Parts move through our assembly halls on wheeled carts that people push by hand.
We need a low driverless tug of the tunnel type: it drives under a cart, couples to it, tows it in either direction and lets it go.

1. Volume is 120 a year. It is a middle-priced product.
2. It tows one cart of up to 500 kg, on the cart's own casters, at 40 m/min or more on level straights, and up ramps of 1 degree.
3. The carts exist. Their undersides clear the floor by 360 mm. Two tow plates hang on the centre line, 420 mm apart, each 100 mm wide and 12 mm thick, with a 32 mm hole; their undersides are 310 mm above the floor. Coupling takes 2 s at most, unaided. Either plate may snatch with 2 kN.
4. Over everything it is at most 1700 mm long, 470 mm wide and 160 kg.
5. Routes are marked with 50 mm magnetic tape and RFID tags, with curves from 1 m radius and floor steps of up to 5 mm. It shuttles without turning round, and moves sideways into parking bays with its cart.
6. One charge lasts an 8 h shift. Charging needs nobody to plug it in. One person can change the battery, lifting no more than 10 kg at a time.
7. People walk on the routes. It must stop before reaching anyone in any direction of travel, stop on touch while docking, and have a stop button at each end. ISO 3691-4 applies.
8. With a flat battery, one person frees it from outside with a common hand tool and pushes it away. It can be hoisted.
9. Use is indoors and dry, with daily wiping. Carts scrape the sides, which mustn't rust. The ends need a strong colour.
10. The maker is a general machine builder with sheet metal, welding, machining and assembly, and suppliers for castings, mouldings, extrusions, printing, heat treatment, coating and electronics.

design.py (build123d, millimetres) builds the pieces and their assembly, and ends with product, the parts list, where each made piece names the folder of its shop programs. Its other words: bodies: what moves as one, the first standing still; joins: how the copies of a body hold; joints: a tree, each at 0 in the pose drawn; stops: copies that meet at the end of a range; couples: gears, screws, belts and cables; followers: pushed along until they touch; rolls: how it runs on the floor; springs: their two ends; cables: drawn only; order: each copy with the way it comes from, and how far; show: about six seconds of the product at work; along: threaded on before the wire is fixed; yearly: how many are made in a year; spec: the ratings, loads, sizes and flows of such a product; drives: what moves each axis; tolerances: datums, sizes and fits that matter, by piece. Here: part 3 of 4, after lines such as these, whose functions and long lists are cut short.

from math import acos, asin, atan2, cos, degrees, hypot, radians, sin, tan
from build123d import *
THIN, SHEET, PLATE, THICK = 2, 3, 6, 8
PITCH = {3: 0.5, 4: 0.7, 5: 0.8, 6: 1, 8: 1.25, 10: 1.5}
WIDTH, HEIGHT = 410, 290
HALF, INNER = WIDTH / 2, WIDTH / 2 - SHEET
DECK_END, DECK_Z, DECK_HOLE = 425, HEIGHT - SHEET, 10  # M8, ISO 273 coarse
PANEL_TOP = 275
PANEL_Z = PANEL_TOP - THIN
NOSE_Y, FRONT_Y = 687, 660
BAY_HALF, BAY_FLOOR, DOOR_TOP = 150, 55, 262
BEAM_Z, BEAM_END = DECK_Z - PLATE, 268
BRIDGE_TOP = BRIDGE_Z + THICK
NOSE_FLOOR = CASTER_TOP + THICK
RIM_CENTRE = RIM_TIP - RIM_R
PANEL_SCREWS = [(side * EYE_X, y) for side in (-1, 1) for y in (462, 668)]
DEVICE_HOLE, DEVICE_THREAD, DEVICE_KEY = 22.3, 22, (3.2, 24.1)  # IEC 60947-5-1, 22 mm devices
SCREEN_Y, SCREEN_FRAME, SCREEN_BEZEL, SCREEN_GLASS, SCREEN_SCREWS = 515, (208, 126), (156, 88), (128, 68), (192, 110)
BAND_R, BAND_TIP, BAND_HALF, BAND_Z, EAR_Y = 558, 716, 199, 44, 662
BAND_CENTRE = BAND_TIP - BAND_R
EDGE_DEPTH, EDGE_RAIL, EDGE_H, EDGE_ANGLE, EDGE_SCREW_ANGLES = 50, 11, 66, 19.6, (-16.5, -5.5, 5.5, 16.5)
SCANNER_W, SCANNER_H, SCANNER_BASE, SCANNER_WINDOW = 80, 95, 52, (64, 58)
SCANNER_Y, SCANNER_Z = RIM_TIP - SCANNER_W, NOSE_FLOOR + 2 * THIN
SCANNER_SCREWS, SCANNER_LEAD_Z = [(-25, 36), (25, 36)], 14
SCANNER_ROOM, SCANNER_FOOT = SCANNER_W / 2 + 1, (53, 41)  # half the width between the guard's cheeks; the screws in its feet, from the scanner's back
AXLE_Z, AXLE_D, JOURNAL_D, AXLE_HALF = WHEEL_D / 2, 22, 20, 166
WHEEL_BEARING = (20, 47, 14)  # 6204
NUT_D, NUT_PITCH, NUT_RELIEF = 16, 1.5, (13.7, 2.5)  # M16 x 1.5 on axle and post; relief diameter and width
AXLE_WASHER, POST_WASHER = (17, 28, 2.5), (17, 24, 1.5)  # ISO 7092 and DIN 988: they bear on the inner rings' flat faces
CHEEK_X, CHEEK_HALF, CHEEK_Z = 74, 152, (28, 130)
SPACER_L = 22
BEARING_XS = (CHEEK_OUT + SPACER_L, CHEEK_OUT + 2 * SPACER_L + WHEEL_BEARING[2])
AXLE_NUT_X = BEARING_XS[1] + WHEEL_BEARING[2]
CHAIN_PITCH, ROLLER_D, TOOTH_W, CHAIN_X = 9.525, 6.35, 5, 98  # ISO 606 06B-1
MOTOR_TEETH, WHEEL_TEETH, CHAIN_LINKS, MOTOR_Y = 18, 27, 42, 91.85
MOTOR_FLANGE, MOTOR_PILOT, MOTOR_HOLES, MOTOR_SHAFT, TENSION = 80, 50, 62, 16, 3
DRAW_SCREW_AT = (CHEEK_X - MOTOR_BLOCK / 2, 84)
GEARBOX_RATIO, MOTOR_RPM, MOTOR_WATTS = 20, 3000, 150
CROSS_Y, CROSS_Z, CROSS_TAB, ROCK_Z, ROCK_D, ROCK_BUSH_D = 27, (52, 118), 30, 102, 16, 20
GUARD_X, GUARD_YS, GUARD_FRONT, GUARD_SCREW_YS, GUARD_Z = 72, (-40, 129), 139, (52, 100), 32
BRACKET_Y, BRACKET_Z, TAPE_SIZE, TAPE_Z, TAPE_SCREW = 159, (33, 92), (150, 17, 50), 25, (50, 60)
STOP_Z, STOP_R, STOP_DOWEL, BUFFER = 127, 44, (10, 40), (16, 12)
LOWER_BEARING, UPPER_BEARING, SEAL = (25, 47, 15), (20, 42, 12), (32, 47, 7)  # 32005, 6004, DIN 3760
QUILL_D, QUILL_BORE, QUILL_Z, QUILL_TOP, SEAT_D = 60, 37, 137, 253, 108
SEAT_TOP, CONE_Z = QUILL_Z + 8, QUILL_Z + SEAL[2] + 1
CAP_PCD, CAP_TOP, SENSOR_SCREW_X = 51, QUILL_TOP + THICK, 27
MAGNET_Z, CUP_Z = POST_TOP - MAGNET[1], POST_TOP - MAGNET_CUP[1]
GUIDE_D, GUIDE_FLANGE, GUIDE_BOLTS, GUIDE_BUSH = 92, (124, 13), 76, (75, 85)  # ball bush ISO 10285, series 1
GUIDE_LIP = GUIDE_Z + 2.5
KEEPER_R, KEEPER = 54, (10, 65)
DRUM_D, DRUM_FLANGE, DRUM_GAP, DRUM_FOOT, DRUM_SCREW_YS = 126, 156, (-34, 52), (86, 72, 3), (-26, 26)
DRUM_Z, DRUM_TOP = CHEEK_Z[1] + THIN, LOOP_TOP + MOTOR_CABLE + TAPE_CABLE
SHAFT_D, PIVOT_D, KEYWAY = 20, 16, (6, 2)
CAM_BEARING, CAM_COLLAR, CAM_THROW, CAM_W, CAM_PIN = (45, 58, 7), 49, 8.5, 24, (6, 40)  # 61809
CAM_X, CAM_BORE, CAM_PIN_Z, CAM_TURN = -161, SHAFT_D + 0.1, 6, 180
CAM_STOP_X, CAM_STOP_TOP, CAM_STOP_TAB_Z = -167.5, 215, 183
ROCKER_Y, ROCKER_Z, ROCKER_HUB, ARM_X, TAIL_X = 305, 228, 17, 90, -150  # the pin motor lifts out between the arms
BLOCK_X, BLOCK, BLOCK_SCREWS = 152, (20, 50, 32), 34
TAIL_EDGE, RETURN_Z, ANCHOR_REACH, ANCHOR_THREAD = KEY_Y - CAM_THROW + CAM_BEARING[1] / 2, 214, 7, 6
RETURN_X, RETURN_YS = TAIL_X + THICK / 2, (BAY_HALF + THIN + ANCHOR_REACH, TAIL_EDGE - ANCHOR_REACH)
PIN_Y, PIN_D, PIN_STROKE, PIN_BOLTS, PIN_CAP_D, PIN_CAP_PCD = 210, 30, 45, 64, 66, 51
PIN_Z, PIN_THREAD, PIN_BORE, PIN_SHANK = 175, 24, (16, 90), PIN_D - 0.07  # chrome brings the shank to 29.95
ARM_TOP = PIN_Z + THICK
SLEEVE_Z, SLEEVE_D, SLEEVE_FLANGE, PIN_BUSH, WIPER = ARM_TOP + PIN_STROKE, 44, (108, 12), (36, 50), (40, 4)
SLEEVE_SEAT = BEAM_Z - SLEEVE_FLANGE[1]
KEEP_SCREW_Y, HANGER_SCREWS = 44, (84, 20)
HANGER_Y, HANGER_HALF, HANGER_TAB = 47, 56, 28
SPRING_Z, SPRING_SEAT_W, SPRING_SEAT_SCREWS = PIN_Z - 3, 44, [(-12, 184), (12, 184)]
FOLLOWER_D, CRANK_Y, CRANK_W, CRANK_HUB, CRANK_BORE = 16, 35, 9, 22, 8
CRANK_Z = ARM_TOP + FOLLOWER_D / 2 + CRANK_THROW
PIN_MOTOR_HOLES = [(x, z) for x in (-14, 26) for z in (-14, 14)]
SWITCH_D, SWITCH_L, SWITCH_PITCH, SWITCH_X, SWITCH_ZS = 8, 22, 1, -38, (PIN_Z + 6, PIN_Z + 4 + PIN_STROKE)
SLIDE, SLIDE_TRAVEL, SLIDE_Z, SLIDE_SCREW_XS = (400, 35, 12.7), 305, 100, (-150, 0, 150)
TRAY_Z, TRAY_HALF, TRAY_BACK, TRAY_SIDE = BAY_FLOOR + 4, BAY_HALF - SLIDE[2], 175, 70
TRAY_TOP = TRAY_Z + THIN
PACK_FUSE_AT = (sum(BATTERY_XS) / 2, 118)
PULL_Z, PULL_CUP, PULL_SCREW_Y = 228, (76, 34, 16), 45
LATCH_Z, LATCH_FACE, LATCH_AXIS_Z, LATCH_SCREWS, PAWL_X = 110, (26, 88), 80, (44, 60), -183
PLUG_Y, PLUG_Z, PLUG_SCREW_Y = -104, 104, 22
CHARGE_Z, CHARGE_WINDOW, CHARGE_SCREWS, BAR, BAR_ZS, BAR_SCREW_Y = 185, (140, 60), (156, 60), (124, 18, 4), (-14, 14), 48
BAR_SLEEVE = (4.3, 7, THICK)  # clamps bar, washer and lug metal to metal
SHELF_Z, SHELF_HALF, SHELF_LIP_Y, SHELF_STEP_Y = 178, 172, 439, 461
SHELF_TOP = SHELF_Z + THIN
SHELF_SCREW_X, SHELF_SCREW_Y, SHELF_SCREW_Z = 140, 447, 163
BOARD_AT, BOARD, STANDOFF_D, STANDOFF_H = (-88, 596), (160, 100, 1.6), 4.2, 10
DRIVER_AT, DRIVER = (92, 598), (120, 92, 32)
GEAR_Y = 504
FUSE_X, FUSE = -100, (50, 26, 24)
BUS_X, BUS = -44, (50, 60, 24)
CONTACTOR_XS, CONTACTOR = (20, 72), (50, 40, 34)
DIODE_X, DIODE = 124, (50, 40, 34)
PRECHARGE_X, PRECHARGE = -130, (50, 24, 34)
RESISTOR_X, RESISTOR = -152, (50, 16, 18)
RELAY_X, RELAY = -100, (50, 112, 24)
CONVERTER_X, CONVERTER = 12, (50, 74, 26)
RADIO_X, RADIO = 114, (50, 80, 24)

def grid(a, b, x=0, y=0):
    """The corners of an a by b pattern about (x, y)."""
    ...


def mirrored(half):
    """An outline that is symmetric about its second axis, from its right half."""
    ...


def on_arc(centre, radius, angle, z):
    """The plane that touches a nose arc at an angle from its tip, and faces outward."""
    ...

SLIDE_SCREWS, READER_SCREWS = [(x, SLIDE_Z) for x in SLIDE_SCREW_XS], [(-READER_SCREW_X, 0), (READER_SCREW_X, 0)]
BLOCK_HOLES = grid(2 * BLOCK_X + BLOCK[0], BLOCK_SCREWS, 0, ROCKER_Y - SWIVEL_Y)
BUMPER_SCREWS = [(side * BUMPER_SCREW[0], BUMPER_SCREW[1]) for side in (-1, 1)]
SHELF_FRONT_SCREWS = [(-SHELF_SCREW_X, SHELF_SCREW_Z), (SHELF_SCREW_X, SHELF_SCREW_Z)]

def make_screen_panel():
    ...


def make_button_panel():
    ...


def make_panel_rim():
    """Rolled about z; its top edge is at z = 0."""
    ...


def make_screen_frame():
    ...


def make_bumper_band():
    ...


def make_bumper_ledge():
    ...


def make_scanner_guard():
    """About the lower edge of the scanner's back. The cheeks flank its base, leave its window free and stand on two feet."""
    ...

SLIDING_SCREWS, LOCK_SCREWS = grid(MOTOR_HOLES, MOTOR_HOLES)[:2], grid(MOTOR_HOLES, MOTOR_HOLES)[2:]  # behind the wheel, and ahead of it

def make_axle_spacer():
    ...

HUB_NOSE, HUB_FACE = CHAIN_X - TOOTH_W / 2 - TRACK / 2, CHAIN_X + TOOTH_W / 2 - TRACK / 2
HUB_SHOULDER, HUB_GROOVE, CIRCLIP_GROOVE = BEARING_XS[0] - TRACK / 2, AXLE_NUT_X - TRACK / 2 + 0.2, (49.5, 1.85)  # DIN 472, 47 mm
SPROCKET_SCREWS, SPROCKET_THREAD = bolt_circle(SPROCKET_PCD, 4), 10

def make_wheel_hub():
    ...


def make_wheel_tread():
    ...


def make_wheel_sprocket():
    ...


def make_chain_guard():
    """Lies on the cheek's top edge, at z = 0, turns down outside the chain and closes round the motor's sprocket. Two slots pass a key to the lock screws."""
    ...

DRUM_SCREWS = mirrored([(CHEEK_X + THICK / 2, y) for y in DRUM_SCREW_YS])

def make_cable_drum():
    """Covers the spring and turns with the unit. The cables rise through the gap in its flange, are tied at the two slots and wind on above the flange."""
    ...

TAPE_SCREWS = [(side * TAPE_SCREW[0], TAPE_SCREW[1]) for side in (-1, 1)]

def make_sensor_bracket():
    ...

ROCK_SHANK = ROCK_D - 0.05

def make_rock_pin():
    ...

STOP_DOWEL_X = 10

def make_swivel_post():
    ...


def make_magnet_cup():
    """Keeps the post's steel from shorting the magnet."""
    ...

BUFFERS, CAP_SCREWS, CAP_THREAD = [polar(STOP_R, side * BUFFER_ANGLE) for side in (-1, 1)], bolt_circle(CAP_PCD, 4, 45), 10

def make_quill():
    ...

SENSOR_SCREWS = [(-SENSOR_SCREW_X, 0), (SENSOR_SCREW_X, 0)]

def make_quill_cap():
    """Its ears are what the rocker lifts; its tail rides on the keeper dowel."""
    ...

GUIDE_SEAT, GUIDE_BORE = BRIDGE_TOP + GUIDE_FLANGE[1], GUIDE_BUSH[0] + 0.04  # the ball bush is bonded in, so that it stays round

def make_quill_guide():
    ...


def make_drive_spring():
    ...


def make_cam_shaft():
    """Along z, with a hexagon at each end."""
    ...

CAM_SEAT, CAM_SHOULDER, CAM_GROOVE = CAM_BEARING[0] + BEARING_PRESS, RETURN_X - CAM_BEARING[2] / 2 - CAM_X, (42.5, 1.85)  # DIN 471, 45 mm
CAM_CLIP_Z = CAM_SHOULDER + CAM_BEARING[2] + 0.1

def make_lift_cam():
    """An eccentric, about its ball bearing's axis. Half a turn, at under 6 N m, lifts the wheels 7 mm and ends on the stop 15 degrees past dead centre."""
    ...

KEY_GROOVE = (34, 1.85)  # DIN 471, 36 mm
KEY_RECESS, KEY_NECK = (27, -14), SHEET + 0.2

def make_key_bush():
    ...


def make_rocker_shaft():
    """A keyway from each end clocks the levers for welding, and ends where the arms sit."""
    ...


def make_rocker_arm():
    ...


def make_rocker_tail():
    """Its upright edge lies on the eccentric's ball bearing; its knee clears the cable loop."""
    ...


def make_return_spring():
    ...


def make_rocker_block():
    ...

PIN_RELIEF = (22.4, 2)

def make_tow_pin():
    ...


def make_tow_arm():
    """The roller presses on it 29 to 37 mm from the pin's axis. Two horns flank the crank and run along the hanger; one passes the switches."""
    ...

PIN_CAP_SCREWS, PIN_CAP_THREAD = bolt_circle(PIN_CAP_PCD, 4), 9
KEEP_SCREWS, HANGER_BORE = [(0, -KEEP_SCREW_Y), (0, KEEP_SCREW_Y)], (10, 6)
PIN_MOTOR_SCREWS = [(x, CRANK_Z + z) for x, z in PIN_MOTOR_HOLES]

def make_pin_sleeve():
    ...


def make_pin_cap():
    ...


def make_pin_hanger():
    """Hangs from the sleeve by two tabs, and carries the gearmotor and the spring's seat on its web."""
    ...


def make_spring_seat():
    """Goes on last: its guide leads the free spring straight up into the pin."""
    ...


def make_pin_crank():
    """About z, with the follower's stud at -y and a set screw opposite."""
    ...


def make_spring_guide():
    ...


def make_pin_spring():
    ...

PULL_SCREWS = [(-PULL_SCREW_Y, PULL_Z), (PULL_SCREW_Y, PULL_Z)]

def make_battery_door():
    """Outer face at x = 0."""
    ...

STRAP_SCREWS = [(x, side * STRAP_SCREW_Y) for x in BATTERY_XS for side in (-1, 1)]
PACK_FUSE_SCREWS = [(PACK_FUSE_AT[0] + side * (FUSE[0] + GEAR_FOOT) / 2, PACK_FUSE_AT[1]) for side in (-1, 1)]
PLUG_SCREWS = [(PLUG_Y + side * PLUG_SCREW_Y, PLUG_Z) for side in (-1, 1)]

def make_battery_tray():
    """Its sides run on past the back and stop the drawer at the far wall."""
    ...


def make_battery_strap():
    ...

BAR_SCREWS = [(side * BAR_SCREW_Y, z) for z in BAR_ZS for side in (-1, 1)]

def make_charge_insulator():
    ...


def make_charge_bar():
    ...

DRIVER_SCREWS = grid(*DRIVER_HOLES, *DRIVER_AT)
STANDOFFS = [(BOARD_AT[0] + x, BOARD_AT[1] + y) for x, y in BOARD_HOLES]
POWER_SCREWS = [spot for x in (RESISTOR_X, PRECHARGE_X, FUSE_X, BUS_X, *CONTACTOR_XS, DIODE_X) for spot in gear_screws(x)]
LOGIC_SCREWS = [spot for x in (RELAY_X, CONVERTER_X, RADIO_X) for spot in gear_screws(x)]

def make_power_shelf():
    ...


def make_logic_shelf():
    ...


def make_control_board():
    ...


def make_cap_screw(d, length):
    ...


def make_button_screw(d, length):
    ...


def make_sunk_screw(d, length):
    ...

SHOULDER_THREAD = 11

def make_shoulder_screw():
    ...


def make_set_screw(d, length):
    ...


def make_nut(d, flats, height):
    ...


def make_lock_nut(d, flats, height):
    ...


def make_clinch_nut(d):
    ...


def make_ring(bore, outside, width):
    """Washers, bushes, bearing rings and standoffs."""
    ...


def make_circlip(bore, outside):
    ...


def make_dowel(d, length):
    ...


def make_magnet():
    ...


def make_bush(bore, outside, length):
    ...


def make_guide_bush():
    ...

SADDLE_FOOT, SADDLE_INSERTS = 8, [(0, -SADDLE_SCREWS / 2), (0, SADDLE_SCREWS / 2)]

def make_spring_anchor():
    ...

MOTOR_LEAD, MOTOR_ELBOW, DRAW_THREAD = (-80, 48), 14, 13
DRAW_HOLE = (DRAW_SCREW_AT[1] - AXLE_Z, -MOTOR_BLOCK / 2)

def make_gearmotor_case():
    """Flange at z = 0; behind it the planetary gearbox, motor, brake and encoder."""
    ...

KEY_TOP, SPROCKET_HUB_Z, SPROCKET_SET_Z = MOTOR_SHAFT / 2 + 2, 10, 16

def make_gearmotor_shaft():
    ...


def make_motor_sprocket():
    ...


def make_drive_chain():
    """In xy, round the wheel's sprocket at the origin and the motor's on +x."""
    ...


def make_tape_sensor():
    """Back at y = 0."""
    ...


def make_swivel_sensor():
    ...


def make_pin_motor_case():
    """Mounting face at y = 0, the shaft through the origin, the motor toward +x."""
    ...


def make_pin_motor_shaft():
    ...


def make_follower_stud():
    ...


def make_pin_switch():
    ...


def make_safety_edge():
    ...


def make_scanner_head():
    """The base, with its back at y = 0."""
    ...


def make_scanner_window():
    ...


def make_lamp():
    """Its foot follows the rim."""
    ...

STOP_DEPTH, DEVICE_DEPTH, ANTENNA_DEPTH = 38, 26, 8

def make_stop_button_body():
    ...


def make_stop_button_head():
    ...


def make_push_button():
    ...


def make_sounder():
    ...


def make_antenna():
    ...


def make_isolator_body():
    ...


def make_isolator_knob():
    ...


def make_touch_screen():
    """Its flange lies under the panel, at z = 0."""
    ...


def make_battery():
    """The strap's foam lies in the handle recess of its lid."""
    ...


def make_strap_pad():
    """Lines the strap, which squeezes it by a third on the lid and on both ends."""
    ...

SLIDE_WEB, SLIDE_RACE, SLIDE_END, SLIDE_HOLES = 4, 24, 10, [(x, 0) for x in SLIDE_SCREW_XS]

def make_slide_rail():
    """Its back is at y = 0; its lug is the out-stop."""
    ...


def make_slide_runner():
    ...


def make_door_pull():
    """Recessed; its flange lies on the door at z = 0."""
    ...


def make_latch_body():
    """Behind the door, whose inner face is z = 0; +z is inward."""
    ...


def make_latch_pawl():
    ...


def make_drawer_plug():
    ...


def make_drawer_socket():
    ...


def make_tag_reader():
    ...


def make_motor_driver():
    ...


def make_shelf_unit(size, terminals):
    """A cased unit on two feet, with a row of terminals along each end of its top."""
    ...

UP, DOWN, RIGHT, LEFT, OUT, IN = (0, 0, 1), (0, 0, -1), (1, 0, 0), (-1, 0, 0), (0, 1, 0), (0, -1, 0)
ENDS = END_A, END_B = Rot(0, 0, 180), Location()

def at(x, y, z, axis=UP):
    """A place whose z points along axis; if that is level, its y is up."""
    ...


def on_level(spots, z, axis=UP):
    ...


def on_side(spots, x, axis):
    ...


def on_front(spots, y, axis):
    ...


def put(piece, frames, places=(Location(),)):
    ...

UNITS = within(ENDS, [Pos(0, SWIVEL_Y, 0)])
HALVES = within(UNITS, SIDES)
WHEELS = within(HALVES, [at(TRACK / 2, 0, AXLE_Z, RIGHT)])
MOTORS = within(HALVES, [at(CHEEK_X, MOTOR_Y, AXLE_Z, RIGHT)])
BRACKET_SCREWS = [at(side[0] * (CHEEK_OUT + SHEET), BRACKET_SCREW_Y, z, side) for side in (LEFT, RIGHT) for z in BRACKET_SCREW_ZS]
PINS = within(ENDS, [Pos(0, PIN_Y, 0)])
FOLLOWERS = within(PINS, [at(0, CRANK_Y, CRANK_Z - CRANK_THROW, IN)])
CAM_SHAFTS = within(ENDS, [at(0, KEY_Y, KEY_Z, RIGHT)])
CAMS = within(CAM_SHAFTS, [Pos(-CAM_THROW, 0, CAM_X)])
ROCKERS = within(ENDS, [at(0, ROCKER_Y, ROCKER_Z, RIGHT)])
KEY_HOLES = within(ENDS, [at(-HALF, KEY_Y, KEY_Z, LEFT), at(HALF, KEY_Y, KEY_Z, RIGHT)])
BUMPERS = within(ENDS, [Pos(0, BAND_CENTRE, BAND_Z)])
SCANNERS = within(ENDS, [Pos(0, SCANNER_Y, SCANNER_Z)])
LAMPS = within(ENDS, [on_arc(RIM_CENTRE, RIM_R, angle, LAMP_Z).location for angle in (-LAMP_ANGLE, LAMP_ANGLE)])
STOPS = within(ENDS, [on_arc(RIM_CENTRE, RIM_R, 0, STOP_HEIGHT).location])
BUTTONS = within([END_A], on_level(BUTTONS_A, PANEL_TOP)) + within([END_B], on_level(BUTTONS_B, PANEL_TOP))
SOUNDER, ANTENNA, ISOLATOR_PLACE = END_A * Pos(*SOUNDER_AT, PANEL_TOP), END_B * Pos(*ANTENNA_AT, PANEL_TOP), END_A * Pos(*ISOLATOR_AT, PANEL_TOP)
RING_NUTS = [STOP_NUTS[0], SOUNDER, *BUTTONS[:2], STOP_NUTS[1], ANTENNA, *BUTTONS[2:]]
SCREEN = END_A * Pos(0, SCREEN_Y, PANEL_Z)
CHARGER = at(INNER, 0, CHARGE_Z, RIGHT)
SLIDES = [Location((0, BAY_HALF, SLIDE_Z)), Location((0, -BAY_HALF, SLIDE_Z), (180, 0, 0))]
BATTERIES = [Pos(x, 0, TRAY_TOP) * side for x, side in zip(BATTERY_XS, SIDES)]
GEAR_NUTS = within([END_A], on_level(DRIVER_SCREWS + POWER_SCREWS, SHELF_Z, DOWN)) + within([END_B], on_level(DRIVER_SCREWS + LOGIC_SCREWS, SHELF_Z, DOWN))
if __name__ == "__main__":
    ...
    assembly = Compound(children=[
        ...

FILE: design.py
        *put(make_axle_spacer(), HALVES, [at(x - SPACER_L, 0, AXLE_Z, RIGHT) for x in BEARING_XS]),  # Axle spacer
        *put(make_ring(JOURNAL_D, 28.6, WHEEL_BEARING[2]), HALVES, [at(x, 0, AXLE_Z, RIGHT) for x in BEARING_XS]),  # Wheel bearing inner ring
        *put(make_ring(29.2, *WHEEL_BEARING[1:]), HALVES, [at(x, 0, AXLE_Z, RIGHT) for x in BEARING_XS]),  # Wheel bearing outer ring
        *put(make_ring(*AXLE_WASHER), HALVES, [at(AXLE_NUT_X, 0, AXLE_Z, RIGHT)]),  # Axle washer
        *put(make_nut(NUT_D, 24, 8), HALVES, [at(AXLE_NUT_X + AXLE_WASHER[2], 0, AXLE_Z, RIGHT)]),  # Axle nut
        *put(make_wheel_hub(), WHEELS),  # Wheel hub
        *put(make_wheel_tread(), WHEELS),  # Wheel tread
        *put(make_circlip(41, CIRCLIP_GROOVE[0]), WHEELS, [Pos(0, 0, HUB_GROOVE)]),  # Wheel circlip
        *put(make_wheel_sprocket(), WHEELS, [Pos(0, 0, HUB_NOSE) * Rot(0, 0, 180)]),  # Wheel sprocket
        *put(make_cap_screw(5, 12), WHEELS, on_level(SPROCKET_SCREWS, HUB_NOSE, DOWN)),  # Sprocket screw
        *put(make_gearmotor_case(), MOTORS),  # Drive gearmotor
        *put(make_gearmotor_shaft(), MOTORS),  # Drive gearmotor shaft
        *put(make_ring(8.4, 16, 1.6), MOTORS, on_level(SLIDING_SCREWS, THICK)),  # Shoulder washer
        *put(make_shoulder_screw(), MOTORS, on_level(SLIDING_SCREWS, 0)),  # Shoulder screw
        *put(make_ring(6.4, 12, 1.6), MOTORS, on_level(LOCK_SCREWS, THICK)),  # Motor washer
        *put(make_cap_screw(6, 20), MOTORS, on_level(LOCK_SCREWS, THICK + 1.6)),  # Motor screw
        *put(make_cap_screw(5, 35), HALVES, on_front([DRAW_SCREW_AT], BRACKET_Y, OUT)),  # Draw screw
        *put(make_motor_sprocket(), MOTORS),  # Motor sprocket
        *put(make_set_screw(5, 8), MOTORS, [at(0, KEY_TOP + 8, SPROCKET_SET_Z, OUT)]),  # Sprocket set screw
        *put(make_drive_chain(), HALVES, [at(CHAIN_X, 0, AXLE_Z, RIGHT)]),  # Drive chain
        *put(make_chain_guard(), HALVES, [Pos(0, 0, CHEEK_Z[1])]),  # Chain guard
        *put(make_button_screw(4, 10), HALVES, on_level([(CHEEK_X + THICK / 2, y) for y in GUARD_SCREW_YS], CHEEK_Z[1] + THIN)),  # Guard screw
        *put(make_cable_drum(), UNITS),  # Cable drum
        *put(make_button_screw(4, 10), UNITS, on_level(DRUM_SCREWS, DRUM_Z + DRUM_FOOT[2])),  # Drum screw
        *put(make_sensor_bracket(), HALVES),  # Sensor bracket
        *put(make_button_screw(5, 10), HALVES, BRACKET_SCREWS),  # Bracket screw
        *put(make_clinch_nut(4), HALVES, on_front(TAPE_SCREWS, BRACKET_Y - SHEET, IN)),  # Bracket clinch nut
        *put(make_tape_sensor(), HALVES, [Pos(0, BRACKET_Y, 0)]),  # Tape sensor
        *put(make_button_screw(4, 25), HALVES, on_front(TAPE_SCREWS, BRACKET_Y + TAPE_SIZE[1], OUT)),  # Tape sensor screw

        *put(make_swivel_post(), UNITS),  # Swivel post
        *put(make_rock_pin(), UNITS, [at(0, 0, ROCK_Z, OUT)]),  # Rock pin
        *put(make_set_screw(6, 20), UNITS, [at(-ROCK_SHANK / 2 - 20, 0, ROCK_Z, LEFT)]),  # Rock pin set screw
        *put(make_dowel(*STOP_DOWEL), UNITS, [at(STOP_DOWEL_X, 0, STOP_Z, RIGHT)]),  # Stop dowel
        *put(make_ring(LOWER_BEARING[0], 34, LOWER_BEARING[2]), UNITS, [Pos(0, 0, CONE_Z)]),  # Thrust bearing cone
        *put(make_ring(34.2, *LOWER_BEARING[1:]), UNITS, [Pos(0, 0, CONE_Z)]),  # Thrust bearing cup
        *put(make_ring(*SEAL), UNITS, [Pos(0, 0, QUILL_Z + 0.5)]),  # Swivel seal
        *put(make_ring(UPPER_BEARING[0], 27, UPPER_BEARING[2]), UNITS, [Pos(0, 0, QUILL_TOP - UPPER_BEARING[2])]),  # Swivel bearing inner ring
        *put(make_ring(27.6, *UPPER_BEARING[1:]), UNITS, [Pos(0, 0, QUILL_TOP - UPPER_BEARING[2])]),  # Swivel bearing outer ring
        *put(make_ring(*POST_WASHER), UNITS, [Pos(0, 0, QUILL_TOP)]),  # Post washer
        *put(make_nut(NUT_D, 24, 8), UNITS, [Pos(0, 0, QUILL_TOP + POST_WASHER[2])]),  # Post nut
        *put(make_magnet_cup(), UNITS),  # Magnet cup
        *put(make_magnet(), UNITS, [Pos(0, 0, MAGNET_Z)]),  # Swivel magnet
        *put(make_quill(), UNITS),  # Quill
        *put(make_ring(8, *BUFFER), UNITS, on_level(BUFFERS, QUILL_Z, DOWN)),  # Swivel buffer
        *put(make_button_screw(8, 20), UNITS, on_level(BUFFERS, QUILL_Z - BUFFER[1], DOWN)),  # Buffer screw
        *put(make_quill_cap(), UNITS, [Pos(0, 0, QUILL_TOP)]),  # Quill cap
        *put(make_cap_screw(5, 16), UNITS, on_level(CAP_SCREWS, CAP_TOP)),  # Quill cap screw
        *put(make_swivel_sensor(), UNITS, [Pos(0, 0, CAP_TOP)]),  # Swivel sensor
        *put(make_button_screw(4, 10), UNITS, on_level(SENSOR_SCREWS, CAP_TOP + 4)),  # Swivel sensor screw
        *put(make_quill_guide(), UNITS),  # Quill guide
        *put(make_guide_bush(), UNITS, [Pos(0, 0, GUIDE_LIP)]),  # Guide bush
        *put(make_dowel(*KEEPER), UNITS, [Pos(0, KEEPER_R, BRIDGE_TOP)]),  # Keeper dowel
        *put(make_cap_screw(8, 20), UNITS, on_level(grid(GUIDE_BOLTS, GUIDE_BOLTS), GUIDE_SEAT)),  # Guide screw
        *put(make_drive_spring(), UNITS, [Pos(0, 0, SEAT_TOP)]),  # Drive spring

        *put(make_cam_shaft(), CAM_SHAFTS),  # Cam shaft
        *put(make_lift_cam(), CAMS),  # Lift cam

        *put(make_ring(CAM_BEARING[0], 50, CAM_BEARING[2]), CAMS, [Pos(0, 0, CAM_SHOULDER)]),  # Cam bearing inner ring
        *put(make_ring(50.6, *CAM_BEARING[1:]), CAMS, [Pos(0, 0, CAM_SHOULDER)]),  # Cam bearing outer ring
        *put(make_circlip(CAM_GROOVE[0], 49.5), CAMS, [Pos(0, 0, CAM_CLIP_Z)]),  # Cam circlip
        *put(make_dowel(*CAM_PIN), CAMS, [at(CAM_COLLAR / 2 - 1 - CAM_PIN[1], 0, CAM_PIN_Z, RIGHT)]),  # Cam pin
        *put(make_dowel(*CAM_PIN), CAM_SHAFTS, [at(-SHAFT_D / 2, 0, CAM_STOP_X, RIGHT)]),  # Cam stop pin
        *put(make_key_bush(), KEY_HOLES),  # Key bush
        *put(make_circlip(KEY_GROOVE[0], 42), KEY_HOLES, [Pos(0, 0, -KEY_NECK - 1.75)]),  # Key bush circlip
        *put(make_rocker_shaft(), ROCKERS),  # Rocker shaft
        *put(make_rocker_arm(), ROCKERS, [Pos(0, 0, -ARM_X - THICK), Pos(0, 0, ARM_X)]),  # Rocker arm
        *put(make_rocker_tail(), ROCKERS, [Pos(0, 0, TAIL_X)]),  # Rocker tail
        *put(make_spring_anchor(), ENDS, [at(RETURN_X, BAY_HALF + THIN, RETURN_Z, OUT), at(RETURN_X, TAIL_EDGE, RETURN_Z, IN)]),  # Spring anchor
        *put(make_return_spring(), ENDS, [at(RETURN_X, RETURN_YS[0], RETURN_Z, OUT)]),  # Return spring
        *put(make_rocker_block(), ENDS, on_level([(side * (BLOCK_X + BLOCK[0] / 2), ROCKER_Y) for side in (-1, 1)], BRIDGE_TOP)),  # Rocker block
        *put(make_cap_screw(6, 40), UNITS, on_level(BLOCK_HOLES, BRIDGE_TOP + BLOCK[2])),  # Block screw

        *put(make_tow_pin(), PINS),  # Tow pin
        *put(make_tow_arm(), PINS, [Pos(0, 0, PIN_Z)]),  # Tow arm
        *put(make_pin_spring(), PINS, [Pos(0, 0, SPRING_Z)]),  # Pin spring
        *put(make_spring_guide(), PINS, [Pos(0, 0, SPRING_Z)]),  # Spring guide
        *put(make_button_screw(5, 10), PINS, [at(0, 0, SPRING_Z - SHEET, DOWN)]),  # Spring guide screw
        *put(make_spring_seat(), PINS),  # Spring seat
        *put(make_button_screw(4, 6), PINS, on_front(SPRING_SEAT_SCREWS, HANGER_Y + 2 * SHEET, OUT)),  # Seat screw
        *put(make_pin_sleeve(), PINS),  # Pin sleeve
        *put(make_bush(PIN_D, *PIN_BUSH), PINS, [Pos(0, 0, DECK_Z - WIPER[1] - PIN_BUSH[1])]),  # Pin bush
        *put(make_ring(PIN_D, *WIPER), PINS, [Pos(0, 0, DECK_Z - WIPER[1])]),  # Pin wiper
        *put(make_pin_cap(), PINS, [Pos(0, 0, DECK_Z)]),  # Pin cap
        *put(make_button_screw(4, 10), PINS, on_level(PIN_CAP_SCREWS, HEIGHT)),  # Pin cap screw
        *put(make_sunk_screw(6, 16), PINS, on_level(KEEP_SCREWS, DECK_Z)),  # Sleeve screw
        *put(make_pin_hanger(), PINS),  # Pin hanger
        *put(make_clinch_nut(5), PINS, on_level(grid(*HANGER_SCREWS), SLEEVE_SEAT - SHEET, DOWN)),  # Hanger clinch nut
        *put(make_cap_screw(5, 12), PINS, on_level(grid(*HANGER_SCREWS), BEAM_Z - HANGER_BORE[1])),  # Hanger screw
        *put(make_pin_motor_case(), PINS, [Pos(0, HANGER_Y + SHEET, CRANK_Z)]),  # Pin gearmotor
        *put(make_pin_motor_shaft(), PINS, [Pos(0, HANGER_Y + SHEET, CRANK_Z)]),  # Pin gearmotor shaft
        *put(make_button_screw(4, 10), PINS, on_front(PIN_MOTOR_SCREWS, HANGER_Y, IN)),  # Pin motor screw
        *put(make_pin_crank(), PINS, [at(0, CRANK_Y + CRANK_W, CRANK_Z, IN)]),  # Pin crank
        *put(make_set_screw(4, 8), PINS, [Pos(0, CRANK_Y + CRANK_W / 2, CRANK_Z + CRANK_HUB / 2)]),  # Crank set screw
        *put(make_follower_stud(), FOLLOWERS),  # Follower stud
        *put(make_ring(8.1, FOLLOWER_D, 9.8), FOLLOWERS, [Pos(0, 0, 1.1)]),  # Follower roller
        *put(make_pin_switch(), PINS, on_front([(SWITCH_X, z) for z in SWITCH_ZS], HANGER_Y + 0.4, OUT)),  # Pin switch
        *put(make_nut(8, 13, 4), PINS, on_front([(SWITCH_X, z) for z in SWITCH_ZS], HANGER_Y + SHEET, OUT)),  # Switch nut

        *put(make_bumper_band(), BUMPERS),  # Bumper band
        *put(make_bumper_ledge(), ENDS, [Pos(0, BAND_CENTRE, NOSE_FLOOR)]),  # Bumper ledge
        *put(make_safety_edge(), BUMPERS),  # Safety edge
        *put(make_button_screw(5, 10), BUMPERS, [on_arc(0, BAND_R - SHEET, angle, EDGE_H / 2).location * Rot(180, 0, 0) for angle in EDGE_SCREW_ANGLES]),  # Edge screw
        *put(make_cap_screw(8, 12), ENDS, on_level(BUMPER_SCREWS, NOSE_FLOOR + SHEET)),  # Bumper screw
        *put(make_scanner_guard(), SCANNERS),  # Scanner guard
        *put(make_scanner_head(), SCANNERS),  # Obstacle scanner
        *put(make_scanner_window(), SCANNERS, [Pos(0, SCANNER_W / 2, 0)]),  # Scanner window
        *put(make_button_screw(4, 10), SCANNERS, on_front(SCANNER_SCREWS, -THIN, IN)),  # Scanner screw
        *put(make_button_screw(5, 10), SCANNERS, on_level(mirrored([SCANNER_FOOT]), NOSE_FLOOR + THIN - SCANNER_Z)),  # Scanner foot screw

        END_A * make_screen_panel(),  # Screen panel-1
        END_B * make_button_panel(),  # Button panel-1
        *put(make_panel_rim(), ENDS, [Pos(0, RIM_CENTRE, PANEL_Z)]),  # Panel rim
        *put(make_button_screw(5, 10), ENDS, on_level(PANEL_SCREWS, PANEL_TOP)),  # Panel screw
        SCREEN * Pos(0, 0, THIN) * make_screen_frame(),  # Screen frame-1
        SCREEN * make_touch_screen(),  # Touch screen-1
        *put(make_button_screw(4, 10), [SCREEN], on_level(grid(*SCREEN_SCREWS), -3, DOWN)),  # Screen screw
        *put(make_stop_button_body(), STOPS),  # Emergency stop button
        *put(make_stop_button_head(), STOPS),  # Emergency stop head
        *put(make_ring(DEVICE_THREAD, 30, 1.5), STOPS, [Pos(0, 0, -THIN - 1.3)]),  # Stop washer
        *put(make_push_button(), BUTTONS),  # Push button
        SOUNDER * make_sounder(),  # Sounder-1
        ANTENNA * make_antenna(),  # Antenna-1
        *put(make_nut(DEVICE_THREAD, 26, 4), RING_NUTS, [Pos(0, 0, -THIN - 4)]),  # Ring nut
        ISOLATOR_PLACE * make_isolator_body(),  # Isolator switch-1
        ISOLATOR_PLACE * make_isolator_knob(),  # Isolator knob-1
        *put(make_lamp(), LAMPS),  # Lamp
        *put(make_ring(8, 16, 1.5), LAMPS, [Pos(0, 0, -THIN - 1.2)]),  # Lamp washer
        *put(make_nut(8, 13, 4), LAMPS, [at(0, 0, -THIN - 1.2, DOWN)]),  # Lamp nut

        Pos(-HALF, 0, 0) * make_battery_door(),  # Battery door-1
        Location() * make_battery_tray(),  # Battery tray-1
        *put(make_battery(), BATTERIES),  # Battery
        *put(make_strap_pad(), BATTERIES),  # Strap pad
        *put(make_battery_strap(), BATTERIES),  # Battery strap
        *put(make_clinch_nut(5), on_level(STRAP_SCREWS, TRAY_Z, DOWN)),  # Tray clinch nut
        *put(make_button_screw(5, 6), on_level(STRAP_SCREWS, TRAY_TOP + THIN)),  # Strap screw
        Location((*PACK_FUSE_AT, TRAY_TOP), (0, 0, 90)) * make_shelf_unit(FUSE, 1),  # Pack fuse-1
        *put(make_clinch_nut(4), on_level(PACK_FUSE_SCREWS, TRAY_Z, DOWN)),  # Fuse clinch nut
        *put(make_button_screw(4, 8), on_level(PACK_FUSE_SCREWS, TRAY_TOP + 4)),  # Pack fuse screw
        *put(make_clinch_nut(4), on_side(PULL_SCREWS, -INNER, RIGHT)),  # Door clinch nut
        at(-HALF, 0, PULL_Z, LEFT) * make_door_pull(),  # Door pull-1
        *put(make_button_screw(4, 8), on_side(PULL_SCREWS, -HALF - 1.5, LEFT)),  # Pull screw
        at(-INNER, 0, LATCH_Z, RIGHT) * make_latch_body(),  # Latch body-1
        at(-INNER, 0, LATCH_AXIS_Z, RIGHT) * make_latch_pawl(),  # Latch pawl-1
        *put(make_button_screw(4, 6), on_side(grid(*LATCH_SCREWS, 0, LATCH_Z), -INNER + 3, RIGHT)),  # Latch screw
        at(TRAY_BACK, PLUG_Y, PLUG_Z, RIGHT) * make_drawer_plug(),  # Drawer plug-1
        *put(make_button_screw(4, 10), on_side(PLUG_SCREWS, TRAY_BACK - THIN, LEFT)),  # Plug screw
        at(INNER, PLUG_Y, PLUG_Z, RIGHT) * make_drawer_socket(),  # Drawer socket-1
        *put(make_button_screw(4, 10), on_side(PLUG_SCREWS, HALF, RIGHT)),  # Socket screw
        *put(make_slide_rail(), SLIDES),  # Slide rail
        *put(make_slide_runner(), SLIDES),  # Slide runner
        *put(make_button_screw(4, 6), SLIDES, on_front(SLIDE_HOLES, THIN, OUT)),  # Rail screw
        *put(make_button_screw(4, 6), SLIDES, on_front(SLIDE_HOLES, -SLIDE[2] - THIN, IN)),  # Runner screw
        Pos(0, 0, BAY_FLOOR - THIN) * make_tag_reader(),  # Tag reader-1
        *put(make_button_screw(4, 10), on_level(READER_SCREWS, BAY_FLOOR - THIN - 6, DOWN)),  # Reader screw
        CHARGER * Pos(0, 0, -THICK) * make_charge_insulator(),  # Charge insulator-1
        *put(make_charge_bar(), [CHARGER], on_level([(0, z) for z in BAR_ZS], 0)),  # Charge bar
        *put(make_sunk_screw(4, 20), [CHARGER], on_level(BAR_SCREWS, BAR[2])),  # Bar screw
        *put(make_ring(*BAR_SLEEVE), [CHARGER], on_level(BAR_SCREWS, -THICK)),  # Bar sleeve
        *put(make_button_screw(4, 20), [CHARGER], on_level(grid(*CHARGE_SCREWS), SHEET)),  # Insulator screw
        *put(make_ring(4.3, 9, 0.8), [CHARGER], on_level(BAR_SCREWS + grid(*CHARGE_SCREWS), -THICK, DOWN)),  # Insulator washer
        *put(make_lock_nut(4, 7, 5), [CHARGER], on_level(BAR_SCREWS + grid(*CHARGE_SCREWS), -THICK - 0.8, DOWN)),  # Insulator nut

        END_A * make_power_shelf(),  # Power shelf-1
        END_B * make_logic_shelf(),  # Logic shelf-1
        *put(make_button_screw(5, 10), ENDS, on_level([(side * SHELF_SCREW_X, SHELF_SCREW_Y) for side in (-1, 1)], BRIDGE_TOP + THIN)),  # Shelf screw
        *put(make_clinch_nut(5), ENDS, on_front(SHELF_FRONT_SCREWS, FRONT_Y - 2 * THIN, IN)),  # Shelf clinch nut
        *put(make_button_screw(5, 10), ENDS, on_front(SHELF_FRONT_SCREWS, FRONT_Y, OUT)),  # Shelf front screw
        *put(make_ring(3, STANDOFF_D, STANDOFF_H), ENDS, on_level(STANDOFFS, SHELF_Z)),  # Board standoff
        *put(make_control_board(), ENDS, [Pos(*BOARD_AT, SHELF_Z + STANDOFF_H)]),  # Control board
        *put(make_cap_screw(3, 8), ENDS, on_level(STANDOFFS, SHELF_Z + STANDOFF_H + BOARD[2])),  # Board screw
        *put(make_clinch_nut(4), GEAR_NUTS),  # Gear clinch nut
        *put(make_motor_driver(), ENDS, [Pos(*DRIVER_AT, SHELF_TOP)]),  # Motor driver
        *put(make_button_screw(4, 10), ENDS, on_level(DRIVER_SCREWS, SHELF_TOP + 4)),  # Driver screw
        END_A * Pos(FUSE_X, GEAR_Y, SHELF_TOP) * make_shelf_unit(FUSE, 1),  # Main fuse-1
        END_A * Pos(BUS_X, GEAR_Y, SHELF_TOP) * make_shelf_unit(BUS, 5),  # Terminal block-1
        *put(make_shelf_unit(CONTACTOR, 3), [END_A], on_level([(x, GEAR_Y) for x in CONTACTOR_XS], SHELF_TOP)),  # Contactor
        END_A * Pos(DIODE_X, GEAR_Y, SHELF_TOP) * make_shelf_unit(DIODE, 3),  # Charge diode-1
        END_A * Pos(PRECHARGE_X, GEAR_Y, SHELF_TOP) * make_shelf_unit(PRECHARGE, 2),  # Precharge relay-1
        END_A * Pos(RESISTOR_X, GEAR_Y, SHELF_TOP) * make_shelf_unit(RESISTOR, 1),  # Precharge resistor-1
        END_B * Pos(RELAY_X, GEAR_Y, SHELF_TOP) * make_shelf_unit(RELAY, 9),  # Safety relay-1
        END_B * Pos(CONVERTER_X, GEAR_Y, SHELF_TOP) * make_shelf_unit(CONVERTER, 3),  # Converter-1
        END_B * Pos(RADIO_X, GEAR_Y, SHELF_TOP) * make_shelf_unit(RADIO, 2),  # Radio-1
        *put(make_button_screw(4, 8), [END_A], on_level(POWER_SCREWS, SHELF_TOP + 4)),  # Power gear screw
        *put(make_button_screw(4, 8), [END_B], on_level(LOGIC_SCREWS, SHELF_TOP + 4)),  # Logic gear screw
    ])


# ---------------------------------------------------------------- product

STAINLESS, STEEL, C45, ACETAL = "stainless steel 304", "mild steel S235", "steel C45", "acetal (POM)"
BLUE = "#22409c paint"


def made(name, material, finish, **more):
    return {name: {"folder": name.lower().replace(" ", "_"), "material": material, "finish": finish, **more}}


def all_made(material, finish, *names):
    return {key: value for name in names for key, value in made(name, material, finish).items()}


def standard(name, *pieces, **more):
    return {piece: {"bought": name, **more} for piece in pieces}


def unit(name, finish, material, grams, *threads):
    return {"bought": name, "finish": finish, "material": material, "grams": grams, **({"threads": list(threads)} if threads else {})}


def thread(male, d, start, end, pitch=None):
    return {"male": male, "d": d, "pitch": pitch or PITCH[d], "from": list(start), "to": list(end)}


def tapped(d, spots, z0, z1):
    return [thread(False, d, (*spot, z0), (*spot, z1)) for spot in spots]


def stud(d, z0, z1, pitch=None):
    return thread(True, d, (0, 0, z0), (0, 0, z1), pitch)


GEARMOTOR = f"brushless servo gearmotor 24 V {MOTOR_WATTS} W {MOTOR_RPM} rpm, planetary gearbox {GEARBOX_RATIO}:1, 8 N m out, brake 1 N m, encoder 2500 ppr"
PIN_MOTOR = "DC motor 24 V 15 W with self-locking worm gearbox, 20 rpm 4 N m, suppression capacitors"
CASTER, FOLLOWER = "AGV swivel caster 75 x 25, 15 mm trail, plate fixing, 100 kg", "cam follower 16 mm, short M6 stud"
SCANNER = "safety laser scanner 80 x 80 x 95, 24 V 6 W, IEC 61496 type 3, set to 180 degrees, 3 m protective field, two OSSD outputs, field select inputs"
LATCH, DRAWER_SLIDE = "flush quarter-turn latch with detent", "ball-bearing drawer slide 400 x 35 x 12.7, tapped M4, 305 travel with out-stop, 45 kg a pair"
CAM_ROLLER = "sealed ball bearing 61809, 45 x 58 x 7"
STOP_BUTTON, ISOLATOR_SWITCH = "emergency stop button 22 mm, two NC contacts", "battery isolator switch 24 V 63 A"
FOR_STAINLESS = {"material": "hardened stainless steel", "finish": "stainless steel"}  # clinch nuts of type SP, for sheet to 90 HRB
BARREL = stud(DEVICE_THREAD, 0, -12, 1)
EDGE_THREADS = [thread(False, 5, on_arc(0, BAND_R, a, EDGE_H / 2).origin, on_arc(0, BAND_R + EDGE_RAIL, a, EDGE_H / 2).origin) for a in EDGE_SCREW_ANGLES]

pieces = {
    **all_made(STAINLESS, "stainless steel", "Door wall", "Charge wall", "Battery tunnel", "Pin beam", "Bridge", "Caster plate", "Front wall", "Eye block", "Deck",
               "Bumper band", "Bumper ledge", "Scanner guard", "Chain guard", "Sensor bracket", "Pin cap", "Pin hanger", "Battery door", "Battery tray", "Battery strap",
               "Loop tray", "Cam stop", "Spring seat", "Beam seat", "Cam shaft"),
    **all_made("steel DC01", BLUE, "Screen panel", "Button panel", "Panel rim"),
    **made("Screen frame", STEEL, "#2a55a8 paint"),
    **all_made("galvanised steel DX51D", "zinc steel", "Power shelf", "Logic shelf"),
    **all_made(STEEL, "zinc steel", "Drive cheek", "Drive cross plate", "Quill cap", "Rocker shaft", "Rocker arm", "Rocker tail", "Pin sleeve", "Axle spacer", "Spring guide"),
    **all_made(C45, "blackened steel", "Axle", "Rock pin", "Swivel post", "Pin crank", "Wheel sprocket", "Lift cam"),
    **made("Quill", "bearing steel 100Cr6", "steel"),
    **made("Tow arm", C45, "blackened steel", threads=[thread(False, PIN_THREAD, (0, 0, 0), (0, 0, THICK), 1)]),
    **made("Tow pin", "alloy steel 42CrMo4", "chrome", threads=[stud(PIN_THREAD, PIN_Z, ARM_TOP - PIN_RELIEF[1], 1)]),
    **all_made("aluminium 6061-T6", "aluminium", "Quill guide", "Magnet cup"),
    **made("Wheel hub", "aluminium 6061-T6", "#1c1c1e paint"),
    **made("Wheel tread", "rubber NR", "black rubber"),  # 80 Shore A
    **all_made(ACETAL, "black plastic", "Skid puck", "Key bush", "Charge insulator"),
    **made("Cable drum", "PA12", "dark grey plastic"),
    **made("Rocker block", "brass C360", "brass"),
    **made("Charge bar", "copper", "copper"),
    **all_made("spring steel", "blackened steel", "Drive spring", "Pin spring", "Return spring"),
    **made("Control board", "FR4", "green"),

    **standard("ISO4762 M3x8", "Board screw"),
    **standard("ISO4762 M5x12", "Sprocket screw", "Hanger screw"),
    **standard("ISO4762 M5x16", "Quill cap screw"),
    **standard("ISO4762 M5x35", "Draw screw"),
    **standard("ISO4762 M6x20", "Motor screw"),
    **standard("ISO4762 M6x40", "Block screw"),
    **standard("ISO4762 M8x12", "Caster screw", "Bumper screw", finish="blackened steel"),
    **standard("ISO4762 M8x20", "Guide screw"),
    **standard("ISO7380 M4x6", "Latch screw", "Seat screw", "Rail screw", "Runner screw"),
    **standard("ISO7380 M4x8", "Pack fuse screw", "Power gear screw", "Logic gear screw"),
    **standard("ISO7380 M4x8", "Pull screw", finish="stainless steel"),
    **standard("ISO7380 M4x10", "Guard screw", "Swivel sensor screw", "Pin cap screw", "Pin motor screw", "Scanner screw", "Screen screw", "Plug screw",
               "Reader screw", "Driver screw", "Drum screw", finish="blackened steel"),
    **standard("ISO7380 M4x10", "Socket screw", finish="stainless steel"),
    **standard("ISO7380 M4x20", "Insulator screw", finish="stainless steel"),
    **standard("ISO7380 M4x25", "Tape sensor screw"),
    **standard("ISO7380 M5x6", "Strap screw"),
    **standard("ISO7380 M5x10", "Bracket screw", "Spring guide screw", "Edge screw", "Panel screw", "Shelf screw", "Shelf front screw", "Scanner foot screw",
               finish="blackened steel"),
    **standard("ISO7380 M8x20", "Deck screw", "Buffer screw", finish="blackened steel"),
    **standard("ISO10642 M4x10", "Saddle screw", finish="stainless steel"),
    **standard("ISO10642 M4x20", "Bar screw", "Puck screw", finish="stainless steel"),
    **standard("ISO10642 M6x12", "Beam screw"),
    **standard("ISO10642 M6x16", "Sleeve screw"),
    **standard("ISO4026 M4x8", "Crank set screw"),
    **standard("ISO4026 M5x8", "Sprocket set screw"),
    **standard("ISO4026 M6x20", "Rock pin set screw"),
    **standard("ISO4035 M8x1", "Switch nut", "Lamp nut"),
    **standard("ISO4035 M16x1.5", "Axle nut", "Post nut"),
    **standard("ISO10511 M4", "Puck nut", "Insulator nut"),
    **standard("ISO7089 M4", "Puck washer", "Insulator washer"),
    **standard("ISO7089 M6", "Motor washer"),
    **standard("ISO7089 M8", "Shoulder washer"),
    **standard("ISO2338 6x40", "Cam pin", "Cam stop pin"),
    **standard("ISO2338 10x40", "Stop dowel"),
    **standard("BEARING 6204", "Wheel bearing inner ring", "Wheel bearing outer ring"),
    **standard("BEARING 6004", "Swivel bearing inner ring", "Swivel bearing outer ring"),
    **standard("CLINCH M4", "Tunnel clinch nut", "Bracket clinch nut", "Fuse clinch nut", "Door clinch nut", **FOR_STAINLESS),
    **standard("CLINCH M5", "Wall clinch nut", "Hanger clinch nut", "Tray clinch nut", **FOR_STAINLESS),
    **standard("CLINCH M4", "Gear clinch nut"),
    **standard("CLINCH M5", "Shelf clinch nut"),
    **standard("STANDOFF M3x10", "Board standoff"),
    "Keeper dowel": unit("hardened dowel pin ISO 8734 10 x 65", "steel", "steel", 40),
    "Swivel magnet": unit("disc magnet 6 x 3, N35, diametrically magnetised", "chrome", "NdFeB", 0.64),
    "Thrust bearing cone": unit("taper roller bearing 32005", "steel", "steel", 60),
    "Thrust bearing cup": unit("taper roller bearing 32005", "steel", "steel", 55),
    "Swivel seal": unit("shaft seal DIN 3760 AS 32 x 47 x 7, with dust lip", "black rubber", "rubber NBR", 11),
    "Cam bearing inner ring": unit(CAM_ROLLER, "steel", "steel", 16),
    "Cam bearing outer ring": unit(CAM_ROLLER, "steel", "steel", 24),
    "Axle washer": unit("washer ISO 7092 16, 300 HV", "zinc steel", "steel", 7.5),
    "Post washer": unit("support washer DIN 988 S 17 x 24 x 1.5", "steel", "spring steel", 2.6),
    "Shoulder screw": unit("shoulder screw ISO 7379 8 x 10, M6", "blackened steel", "steel", 11, stud(6, 0, -SHOULDER_THREAD)),
    "Bar sleeve": unit("brass spacer 4.3 x 7 x 8", "brass", "brass", 1.6),
    "Rock bush": unit("flanged self-lubricating bronze bush 16 x 20 x 10, bore E6", "bronze", "bronze", 13),
    "Guide bush": unit("linear ball bush ISO 10285 series 1, 60 x 75 x 85, greased, sealed at both ends", "steel", "steel", 600),
    "Pin bush": unit("self-lubricating bronze bush 30 x 36 x 50, bore E6", "bronze", "bronze", 130),
    "Pin wiper": unit("rod wiper 30 x 40 x 4", "black rubber", "rubber NBR", 3),
    "Wheel circlip": {**unit("circlip DIN 472 47 x 1.75", "blackened steel", "spring steel", 7), "flexible": True},
    "Key bush circlip": {**unit("circlip DIN 471 36 x 1.75", "blackened steel", "spring steel", 5), "flexible": True},
    "Cam circlip": {**unit("circlip DIN 471 45 x 1.75", "blackened steel", "spring steel", 7), "flexible": True},
    "Tunnel grommet": unit("grommet 44 x 2", "black rubber", "rubber EPDM", 4),
    "Conduit grommet": unit("sleeve grommet 26 x 2", "black rubber", "rubber EPDM", 3),
    "Lead grommet": unit("slit grommet 12 x 2", "black rubber", "rubber EPDM", 1),
    "Lamp washer": unit("rubber washer 8 x 16 x 1.5", "black rubber", "rubber EPDM", 0.3),
    "Stop washer": unit("rubber washer 22 x 30 x 1.5", "black rubber", "rubber EPDM", 0.6),
    "Conduit": unit("PVC conduit 32 x 2", "grey plastic", "PVC", 80),
    "Edge trim": {**unit("self-gripping edge trim 8 x 5 for 2 mm sheet", "black plastic", "PVC", 9), "flexible": True},
    "Tie saddle": unit("cable tie saddle 26 high, with two M4 brass inserts", "black plastic", "PA6", 9, *tapped(4, SADDLE_INSERTS, 0, SADDLE_FOOT)),
    "Eye bolt": unit("eye bolt DIN 580 M8", "stainless steel", "stainless steel", 55, stud(8, 0, -13)),
    "Spring anchor": unit("spring anchor M4 with 3 mm eye", "zinc steel", "steel", 2, stud(4, 0, -ANCHOR_THREAD)),
    "Swivel buffer": unit("rubber buffer 8 x 16 x 12, bonded on a steel sleeve", "black rubber", "rubber NR", 4),
    "Strap pad": unit("self-adhesive EPDM foam strip 40 x 12", "black rubber", "foam", 28),
    "Ring nut": unit("ring nut M22 x 1", "nickel", "brass", 7, thread(False, DEVICE_THREAD, (0, 0, 0), (0, 0, 4), 1)),

    "Drive gearmotor": unit(GEARMOTOR, "#2b2b2b paint", "aluminium", 3200, *tapped(6, grid(MOTOR_HOLES, MOTOR_HOLES), 0, -14),
                            thread(False, 5, (MOTOR_FLANGE / 2, *DRAW_HOLE), (MOTOR_FLANGE / 2 - DRAW_THREAD, *DRAW_HOLE))),
    "Drive gearmotor shaft": unit(GEARMOTOR, "steel", "steel", 75),
    "Motor sprocket": unit("sprocket 06B-1, 18 teeth, 16 mm keyed bore", "blackened steel", "steel", 150,
                           thread(False, 5, (0, 18, SPROCKET_SET_Z), (0, KEY_TOP, SPROCKET_SET_Z))),
    "Drive chain": unit("roller chain 06B-1, 42 links", "blackened steel", "steel", 165),
    "Tape sensor": unit("magnetic tape guide sensor 24 V 1 W, RS-485", "black plastic", "ABS", 180),
    "Swivel sensor": unit("touchless magnetic angle encoder 5 V", "black plastic", "PA6-GF30", 40),
    "Pin gearmotor": unit(PIN_MOTOR, "zinc steel", "zinc", 350, *(thread(False, 4, (x, 0, z), (x, 10, z)) for x, z in PIN_MOTOR_HOLES)),
    "Pin gearmotor shaft": unit(PIN_MOTOR, "steel", "steel", 10),
    "Follower stud": unit(FOLLOWER, "steel", "steel", 8, stud(6, 0, -8)),
    "Follower roller": unit(FOLLOWER, "steel", "steel", 11),
    "Pin switch": unit("inductive proximity switch M8 x 22, 3 mm range, 24 V PNP", "nickel", "brass", 7, stud(SWITCH_D, 0, SWITCH_L - 4, SWITCH_PITCH)),
    "Caster top": unit(CASTER, "zinc steel", "steel", 330),
    "Caster fork": unit(CASTER, "zinc steel", "steel", 260),
    "Caster wheel": unit(CASTER, "white plastic", "PA6", 160),
    "Safety edge": unit("pressure-sensitive safety edge 66 x 50 on its aluminium rail, trips at 5 mm, 24 mm overtravel", "#0c0c0e plastic", "aluminium", 760, *EDGE_THREADS),
    "Obstacle scanner": unit(SCANNER, "black plastic", "PC", 680, *(thread(False, 4, (x, 0, z), (x, 9, z)) for x, z in SCANNER_SCREWS)),
    "Scanner window": unit(SCANNER, "#140808 plastic", "PC", 120),
    "Touch screen": unit("touch screen 5.7 inch, 24 V 6 W", "#27457f plastic", "PC", 560),
    "Emergency stop button": unit(STOP_BUTTON, "black plastic", "PA6", 40, BARREL),
    "Emergency stop head": unit(STOP_BUTTON, "#d8182a plastic", "PA6", 12),
    "Push button": unit("push button 22 mm, one NO contact", "stainless steel", "stainless steel", 35, BARREL),
    "Sounder": unit("melody sounder 22 mm, 24 V 1 W", "black plastic", "ABS", 35, BARREL),
    "Antenna": unit("puck antenna 2.4 GHz, M22 stud", "#dfe6ee plastic", "ASA", 50, stud(DEVICE_THREAD, 0, -ANTENNA_DEPTH, 1)),
    "Isolator switch": unit(ISOLATOR_SWITCH, "black plastic", "PA6-GF30", 130, stud(DEVICE_THREAD, 0, 8, 1)),
    "Isolator knob": unit(ISOLATOR_SWITCH, "aluminium", "aluminium", 50, thread(False, DEVICE_THREAD, (0, 0, 0), (0, 0, 9), 1)),
    "Lamp": unit("LED marker lamp 24 V 1 W, M8 stud", "white plastic", "PC", 15, stud(8, 0, -10, 1)),
    "Battery": unit("LiFePO4 battery 12.8 V 50 Ah, size U1, with protection board, thermistor and pole caps", "dark grey plastic", "ABS", 5800),
    "Slide rail": unit(DRAWER_SLIDE, "zinc steel", "steel", 240, *(thread(False, 4, (x, 0, 0), (x, -SLIDE_WEB, 0)) for x in SLIDE_SCREW_XS)),
    "Slide runner": unit(DRAWER_SLIDE, "zinc steel", "steel", 160, *(thread(False, 4, (x, -SLIDE[2], 0), (x, 5.2 - SLIDE[2], 0)) for x in SLIDE_SCREW_XS)),
    "Door pull": unit("recessed pull 100 x 42", "chrome", "stainless steel", 70),
    "Latch body": unit(LATCH, "#202422 paint", "zinc", 170),
    "Latch pawl": unit(LATCH, "#101010 paint", "zinc", 35),
    "Drawer plug": unit("blind-mate battery plug, 2 poles, 50 A", "#8a1c1c plastic", "PC", 40, *tapped(4, [(-PLUG_SCREW_Y, 0), (PLUG_SCREW_Y, 0)], 0, 9)),
    "Drawer socket": unit("blind-mate battery socket, floating, 2 poles, 50 A", "#8a1c1c plastic", "PC", 45, *tapped(4, [(-PLUG_SCREW_Y, 0), (PLUG_SCREW_Y, 0)], 0, -9)),
    "Tag reader": unit("RFID floor tag reader 24 V 2 W, RS-485", "black plastic", "PBT-GF30", 190),
    "Motor driver": unit("two-channel brushless servo drive 24 V, 2 x 10 A, 20 A peak, CAN, encoder outputs, two-channel STO, separate logic supply, "
                         "brake outputs fed only from a supply terminal of their own", "#30343a paint", "aluminium", 480),
    "Pack fuse": unit("fuse 50 A 32 V in its holder", "black plastic", "PA6-GF30 V0", 45),
    "Main fuse": unit("fuse 40 A 32 V in its holder", "black plastic", "PA6-GF30 V0", 45),
    "Terminal block": unit("distribution terminal block 24 V 63 A with blade fuses: 2 x 25 A, 2 x 5 A", "grey plastic", "PA6 V0", 110),
    "Contactor": unit("DC contactor 50 A with NC mirror contact, coil 24 V 2 W with suppressor", "black plastic", "PBT-GF30 V0", 140),
    "Precharge relay": unit("force-guided relay, 6 A NO and NC contacts, coil 24 V 0.5 W with suppressor, in a socket with a 5 A fuse", "grey plastic", "PA6 V0", 60),
    "Precharge resistor": unit("wirewound resistor 10 ohm 25 W in its aluminium case", "aluminium", "aluminium", 25),
    "Charge diode": unit("ideal diode module 60 V 40 A, with fused sense terminals", "aluminium", "aluminium", 120),
    "Safety relay": unit("programmable safety relay 24 V 4 W, two channels, with stop, edge, OSSD, encoder and feedback inputs, STO, coil and field select outputs, "
                         "two force-guided 3 A contacts in series for the brakes, and RS-485", "#e0c020 plastic", "PA6 V0", 320),
    "Converter": unit("DC-DC converter 21-36 V to 24 V, 100 W, common minus, undervoltage lockout", "aluminium", "aluminium", 210),
    "Radio": unit("wireless LAN client 24 V 2 W with antenna socket", "#30343a paint", "aluminium", 140),
}


def of(k, *names):
    """The copies in the k-th like assembly; ("Screw", 4) stands for four in each."""
    counted = [(name, 1) if isinstance(name, str) else name for name in names]
    return [f"{name}-{k * count + i + 1}" for name, count in counted for i in range(count)]


def one(k, name):
    return f"{name}-{k + 1}"


def point(frame, x, y, z):
    return [round(v, 3) for v in (frame * Pos(x, y, z)).position]


def way(frame, direction):
    return [round(b - a, 4) for a, b in zip(frame.position, (frame * Pos(*direction)).position)]


def joint(name, kind, on, moves, frame, spot, axis, **more):
    return {"name": name, "type": kind, "on": on, "moves": moves, "at": point(frame, *spot), "axis": way(frame, axis), **more}


def step(copies, frame=Location(), side=UP, travel=60):
    return {"put": copies, "from": way(frame, side), "travel": travel}


def group(name, steps, frame=Location(), side=UP, travel=60):
    return [{"group": name, "steps": steps}, step([f"@{name}"], frame, side, travel)]

def first(*copies):
    return {"put": list(copies)}


CHAIN_RATIO = WHEEL_TEETH / MOTOR_TEETH
WHEEL_SPEED = MOTOR_RPM * 6 / GEARBOX_RATIO / CHAIN_RATIO
WHEEL_TORQUE = 11.5  # N m: 8 out of the gearbox, times the chain's 1.5 at 96%
bodies, joins, joints, stops, couples, followers, springs, drives, rolling = {"frame": ["Battery tunnel-1"]}, [], [], [], [], [], [], [], []

gear_nuts, on_power_shelf = of(0, ("Gear clinch nut", len(GEAR_NUTS))), len(DRIVER_SCREWS + POWER_SCREWS)
gear_nuts = gear_nuts[:on_power_shelf], gear_nuts[on_power_shelf:]

# Hull and bumpers are TIG welded, in stitches of 30 every 100. Screws, tow pins, axle nuts and post nuts get medium thread lock;
# lock nuts, eye bolts and the nuts of lamps and panel devices go on dry. Dowel holes are reamed 0.03 under size.
for wall in ("Door wall-1", "Charge wall-1"):
    joins += [[copy, wall, "weld"] for copy in of(0, "Battery tunnel", ("Bridge", 2), ("Caster plate", 2), ("Front wall", 2))]
joins += [[plate, "Battery tunnel-1", "weld"] for plate in of(0, ("Beam seat", 4), ("Cam stop", 2))]
DOOR_SEATS, CHARGE_SEATS = ["Beam seat-1", "Beam seat-4"], ["Beam seat-2", "Beam seat-3"]
joins += [[seat, wall, "weld"] for wall, seats in (("Door wall-1", DOOR_SEATS), ("Charge wall-1", CHARGE_SEATS)) for seat in seats]
joins += [[*of(k, "Edge trim", "Loop tray"), "clamp"] for k in range(4)]
joins += [[tray, one(k, "Bridge"), "weld"] for k in (0, 1) for tray in of(k, ("Loop tray", 2))]
joins += [[*of(k, "Front wall", "Caster plate"), "weld"] for k in (0, 1)]
joins += [[block, wall, "weld"] for k, wall in enumerate(("Door wall-1", "Charge wall-1")) for block in of(k, ("Eye block", 2))]
joins += [["Battery tray-1", "Battery door-1", "weld"]]
for host, nuts in (("Door wall-1", of(0, ("Wall clinch nut", 4))), ("Charge wall-1", of(1, ("Wall clinch nut", 4))), ("Battery tunnel-1", of(0, ("Tunnel clinch nut", 4))),
                   ("Battery tray-1", of(0, ("Tray clinch nut", 4), ("Fuse clinch nut", 2))), ("Battery door-1", of(0, ("Door clinch nut", 2))),
                   *((one(k, "Pin hanger"), of(k, ("Hanger clinch nut", 4))) for k in range(2)), *((one(k, "Sensor bracket"), of(k, ("Bracket clinch nut", 2))) for k in range(4))):
    joins += [[nut, host, "press"] for nut in nuts]
joins += [[*of(k, "Strap pad", "Battery strap"), "glue"] for k in (0, 1)]
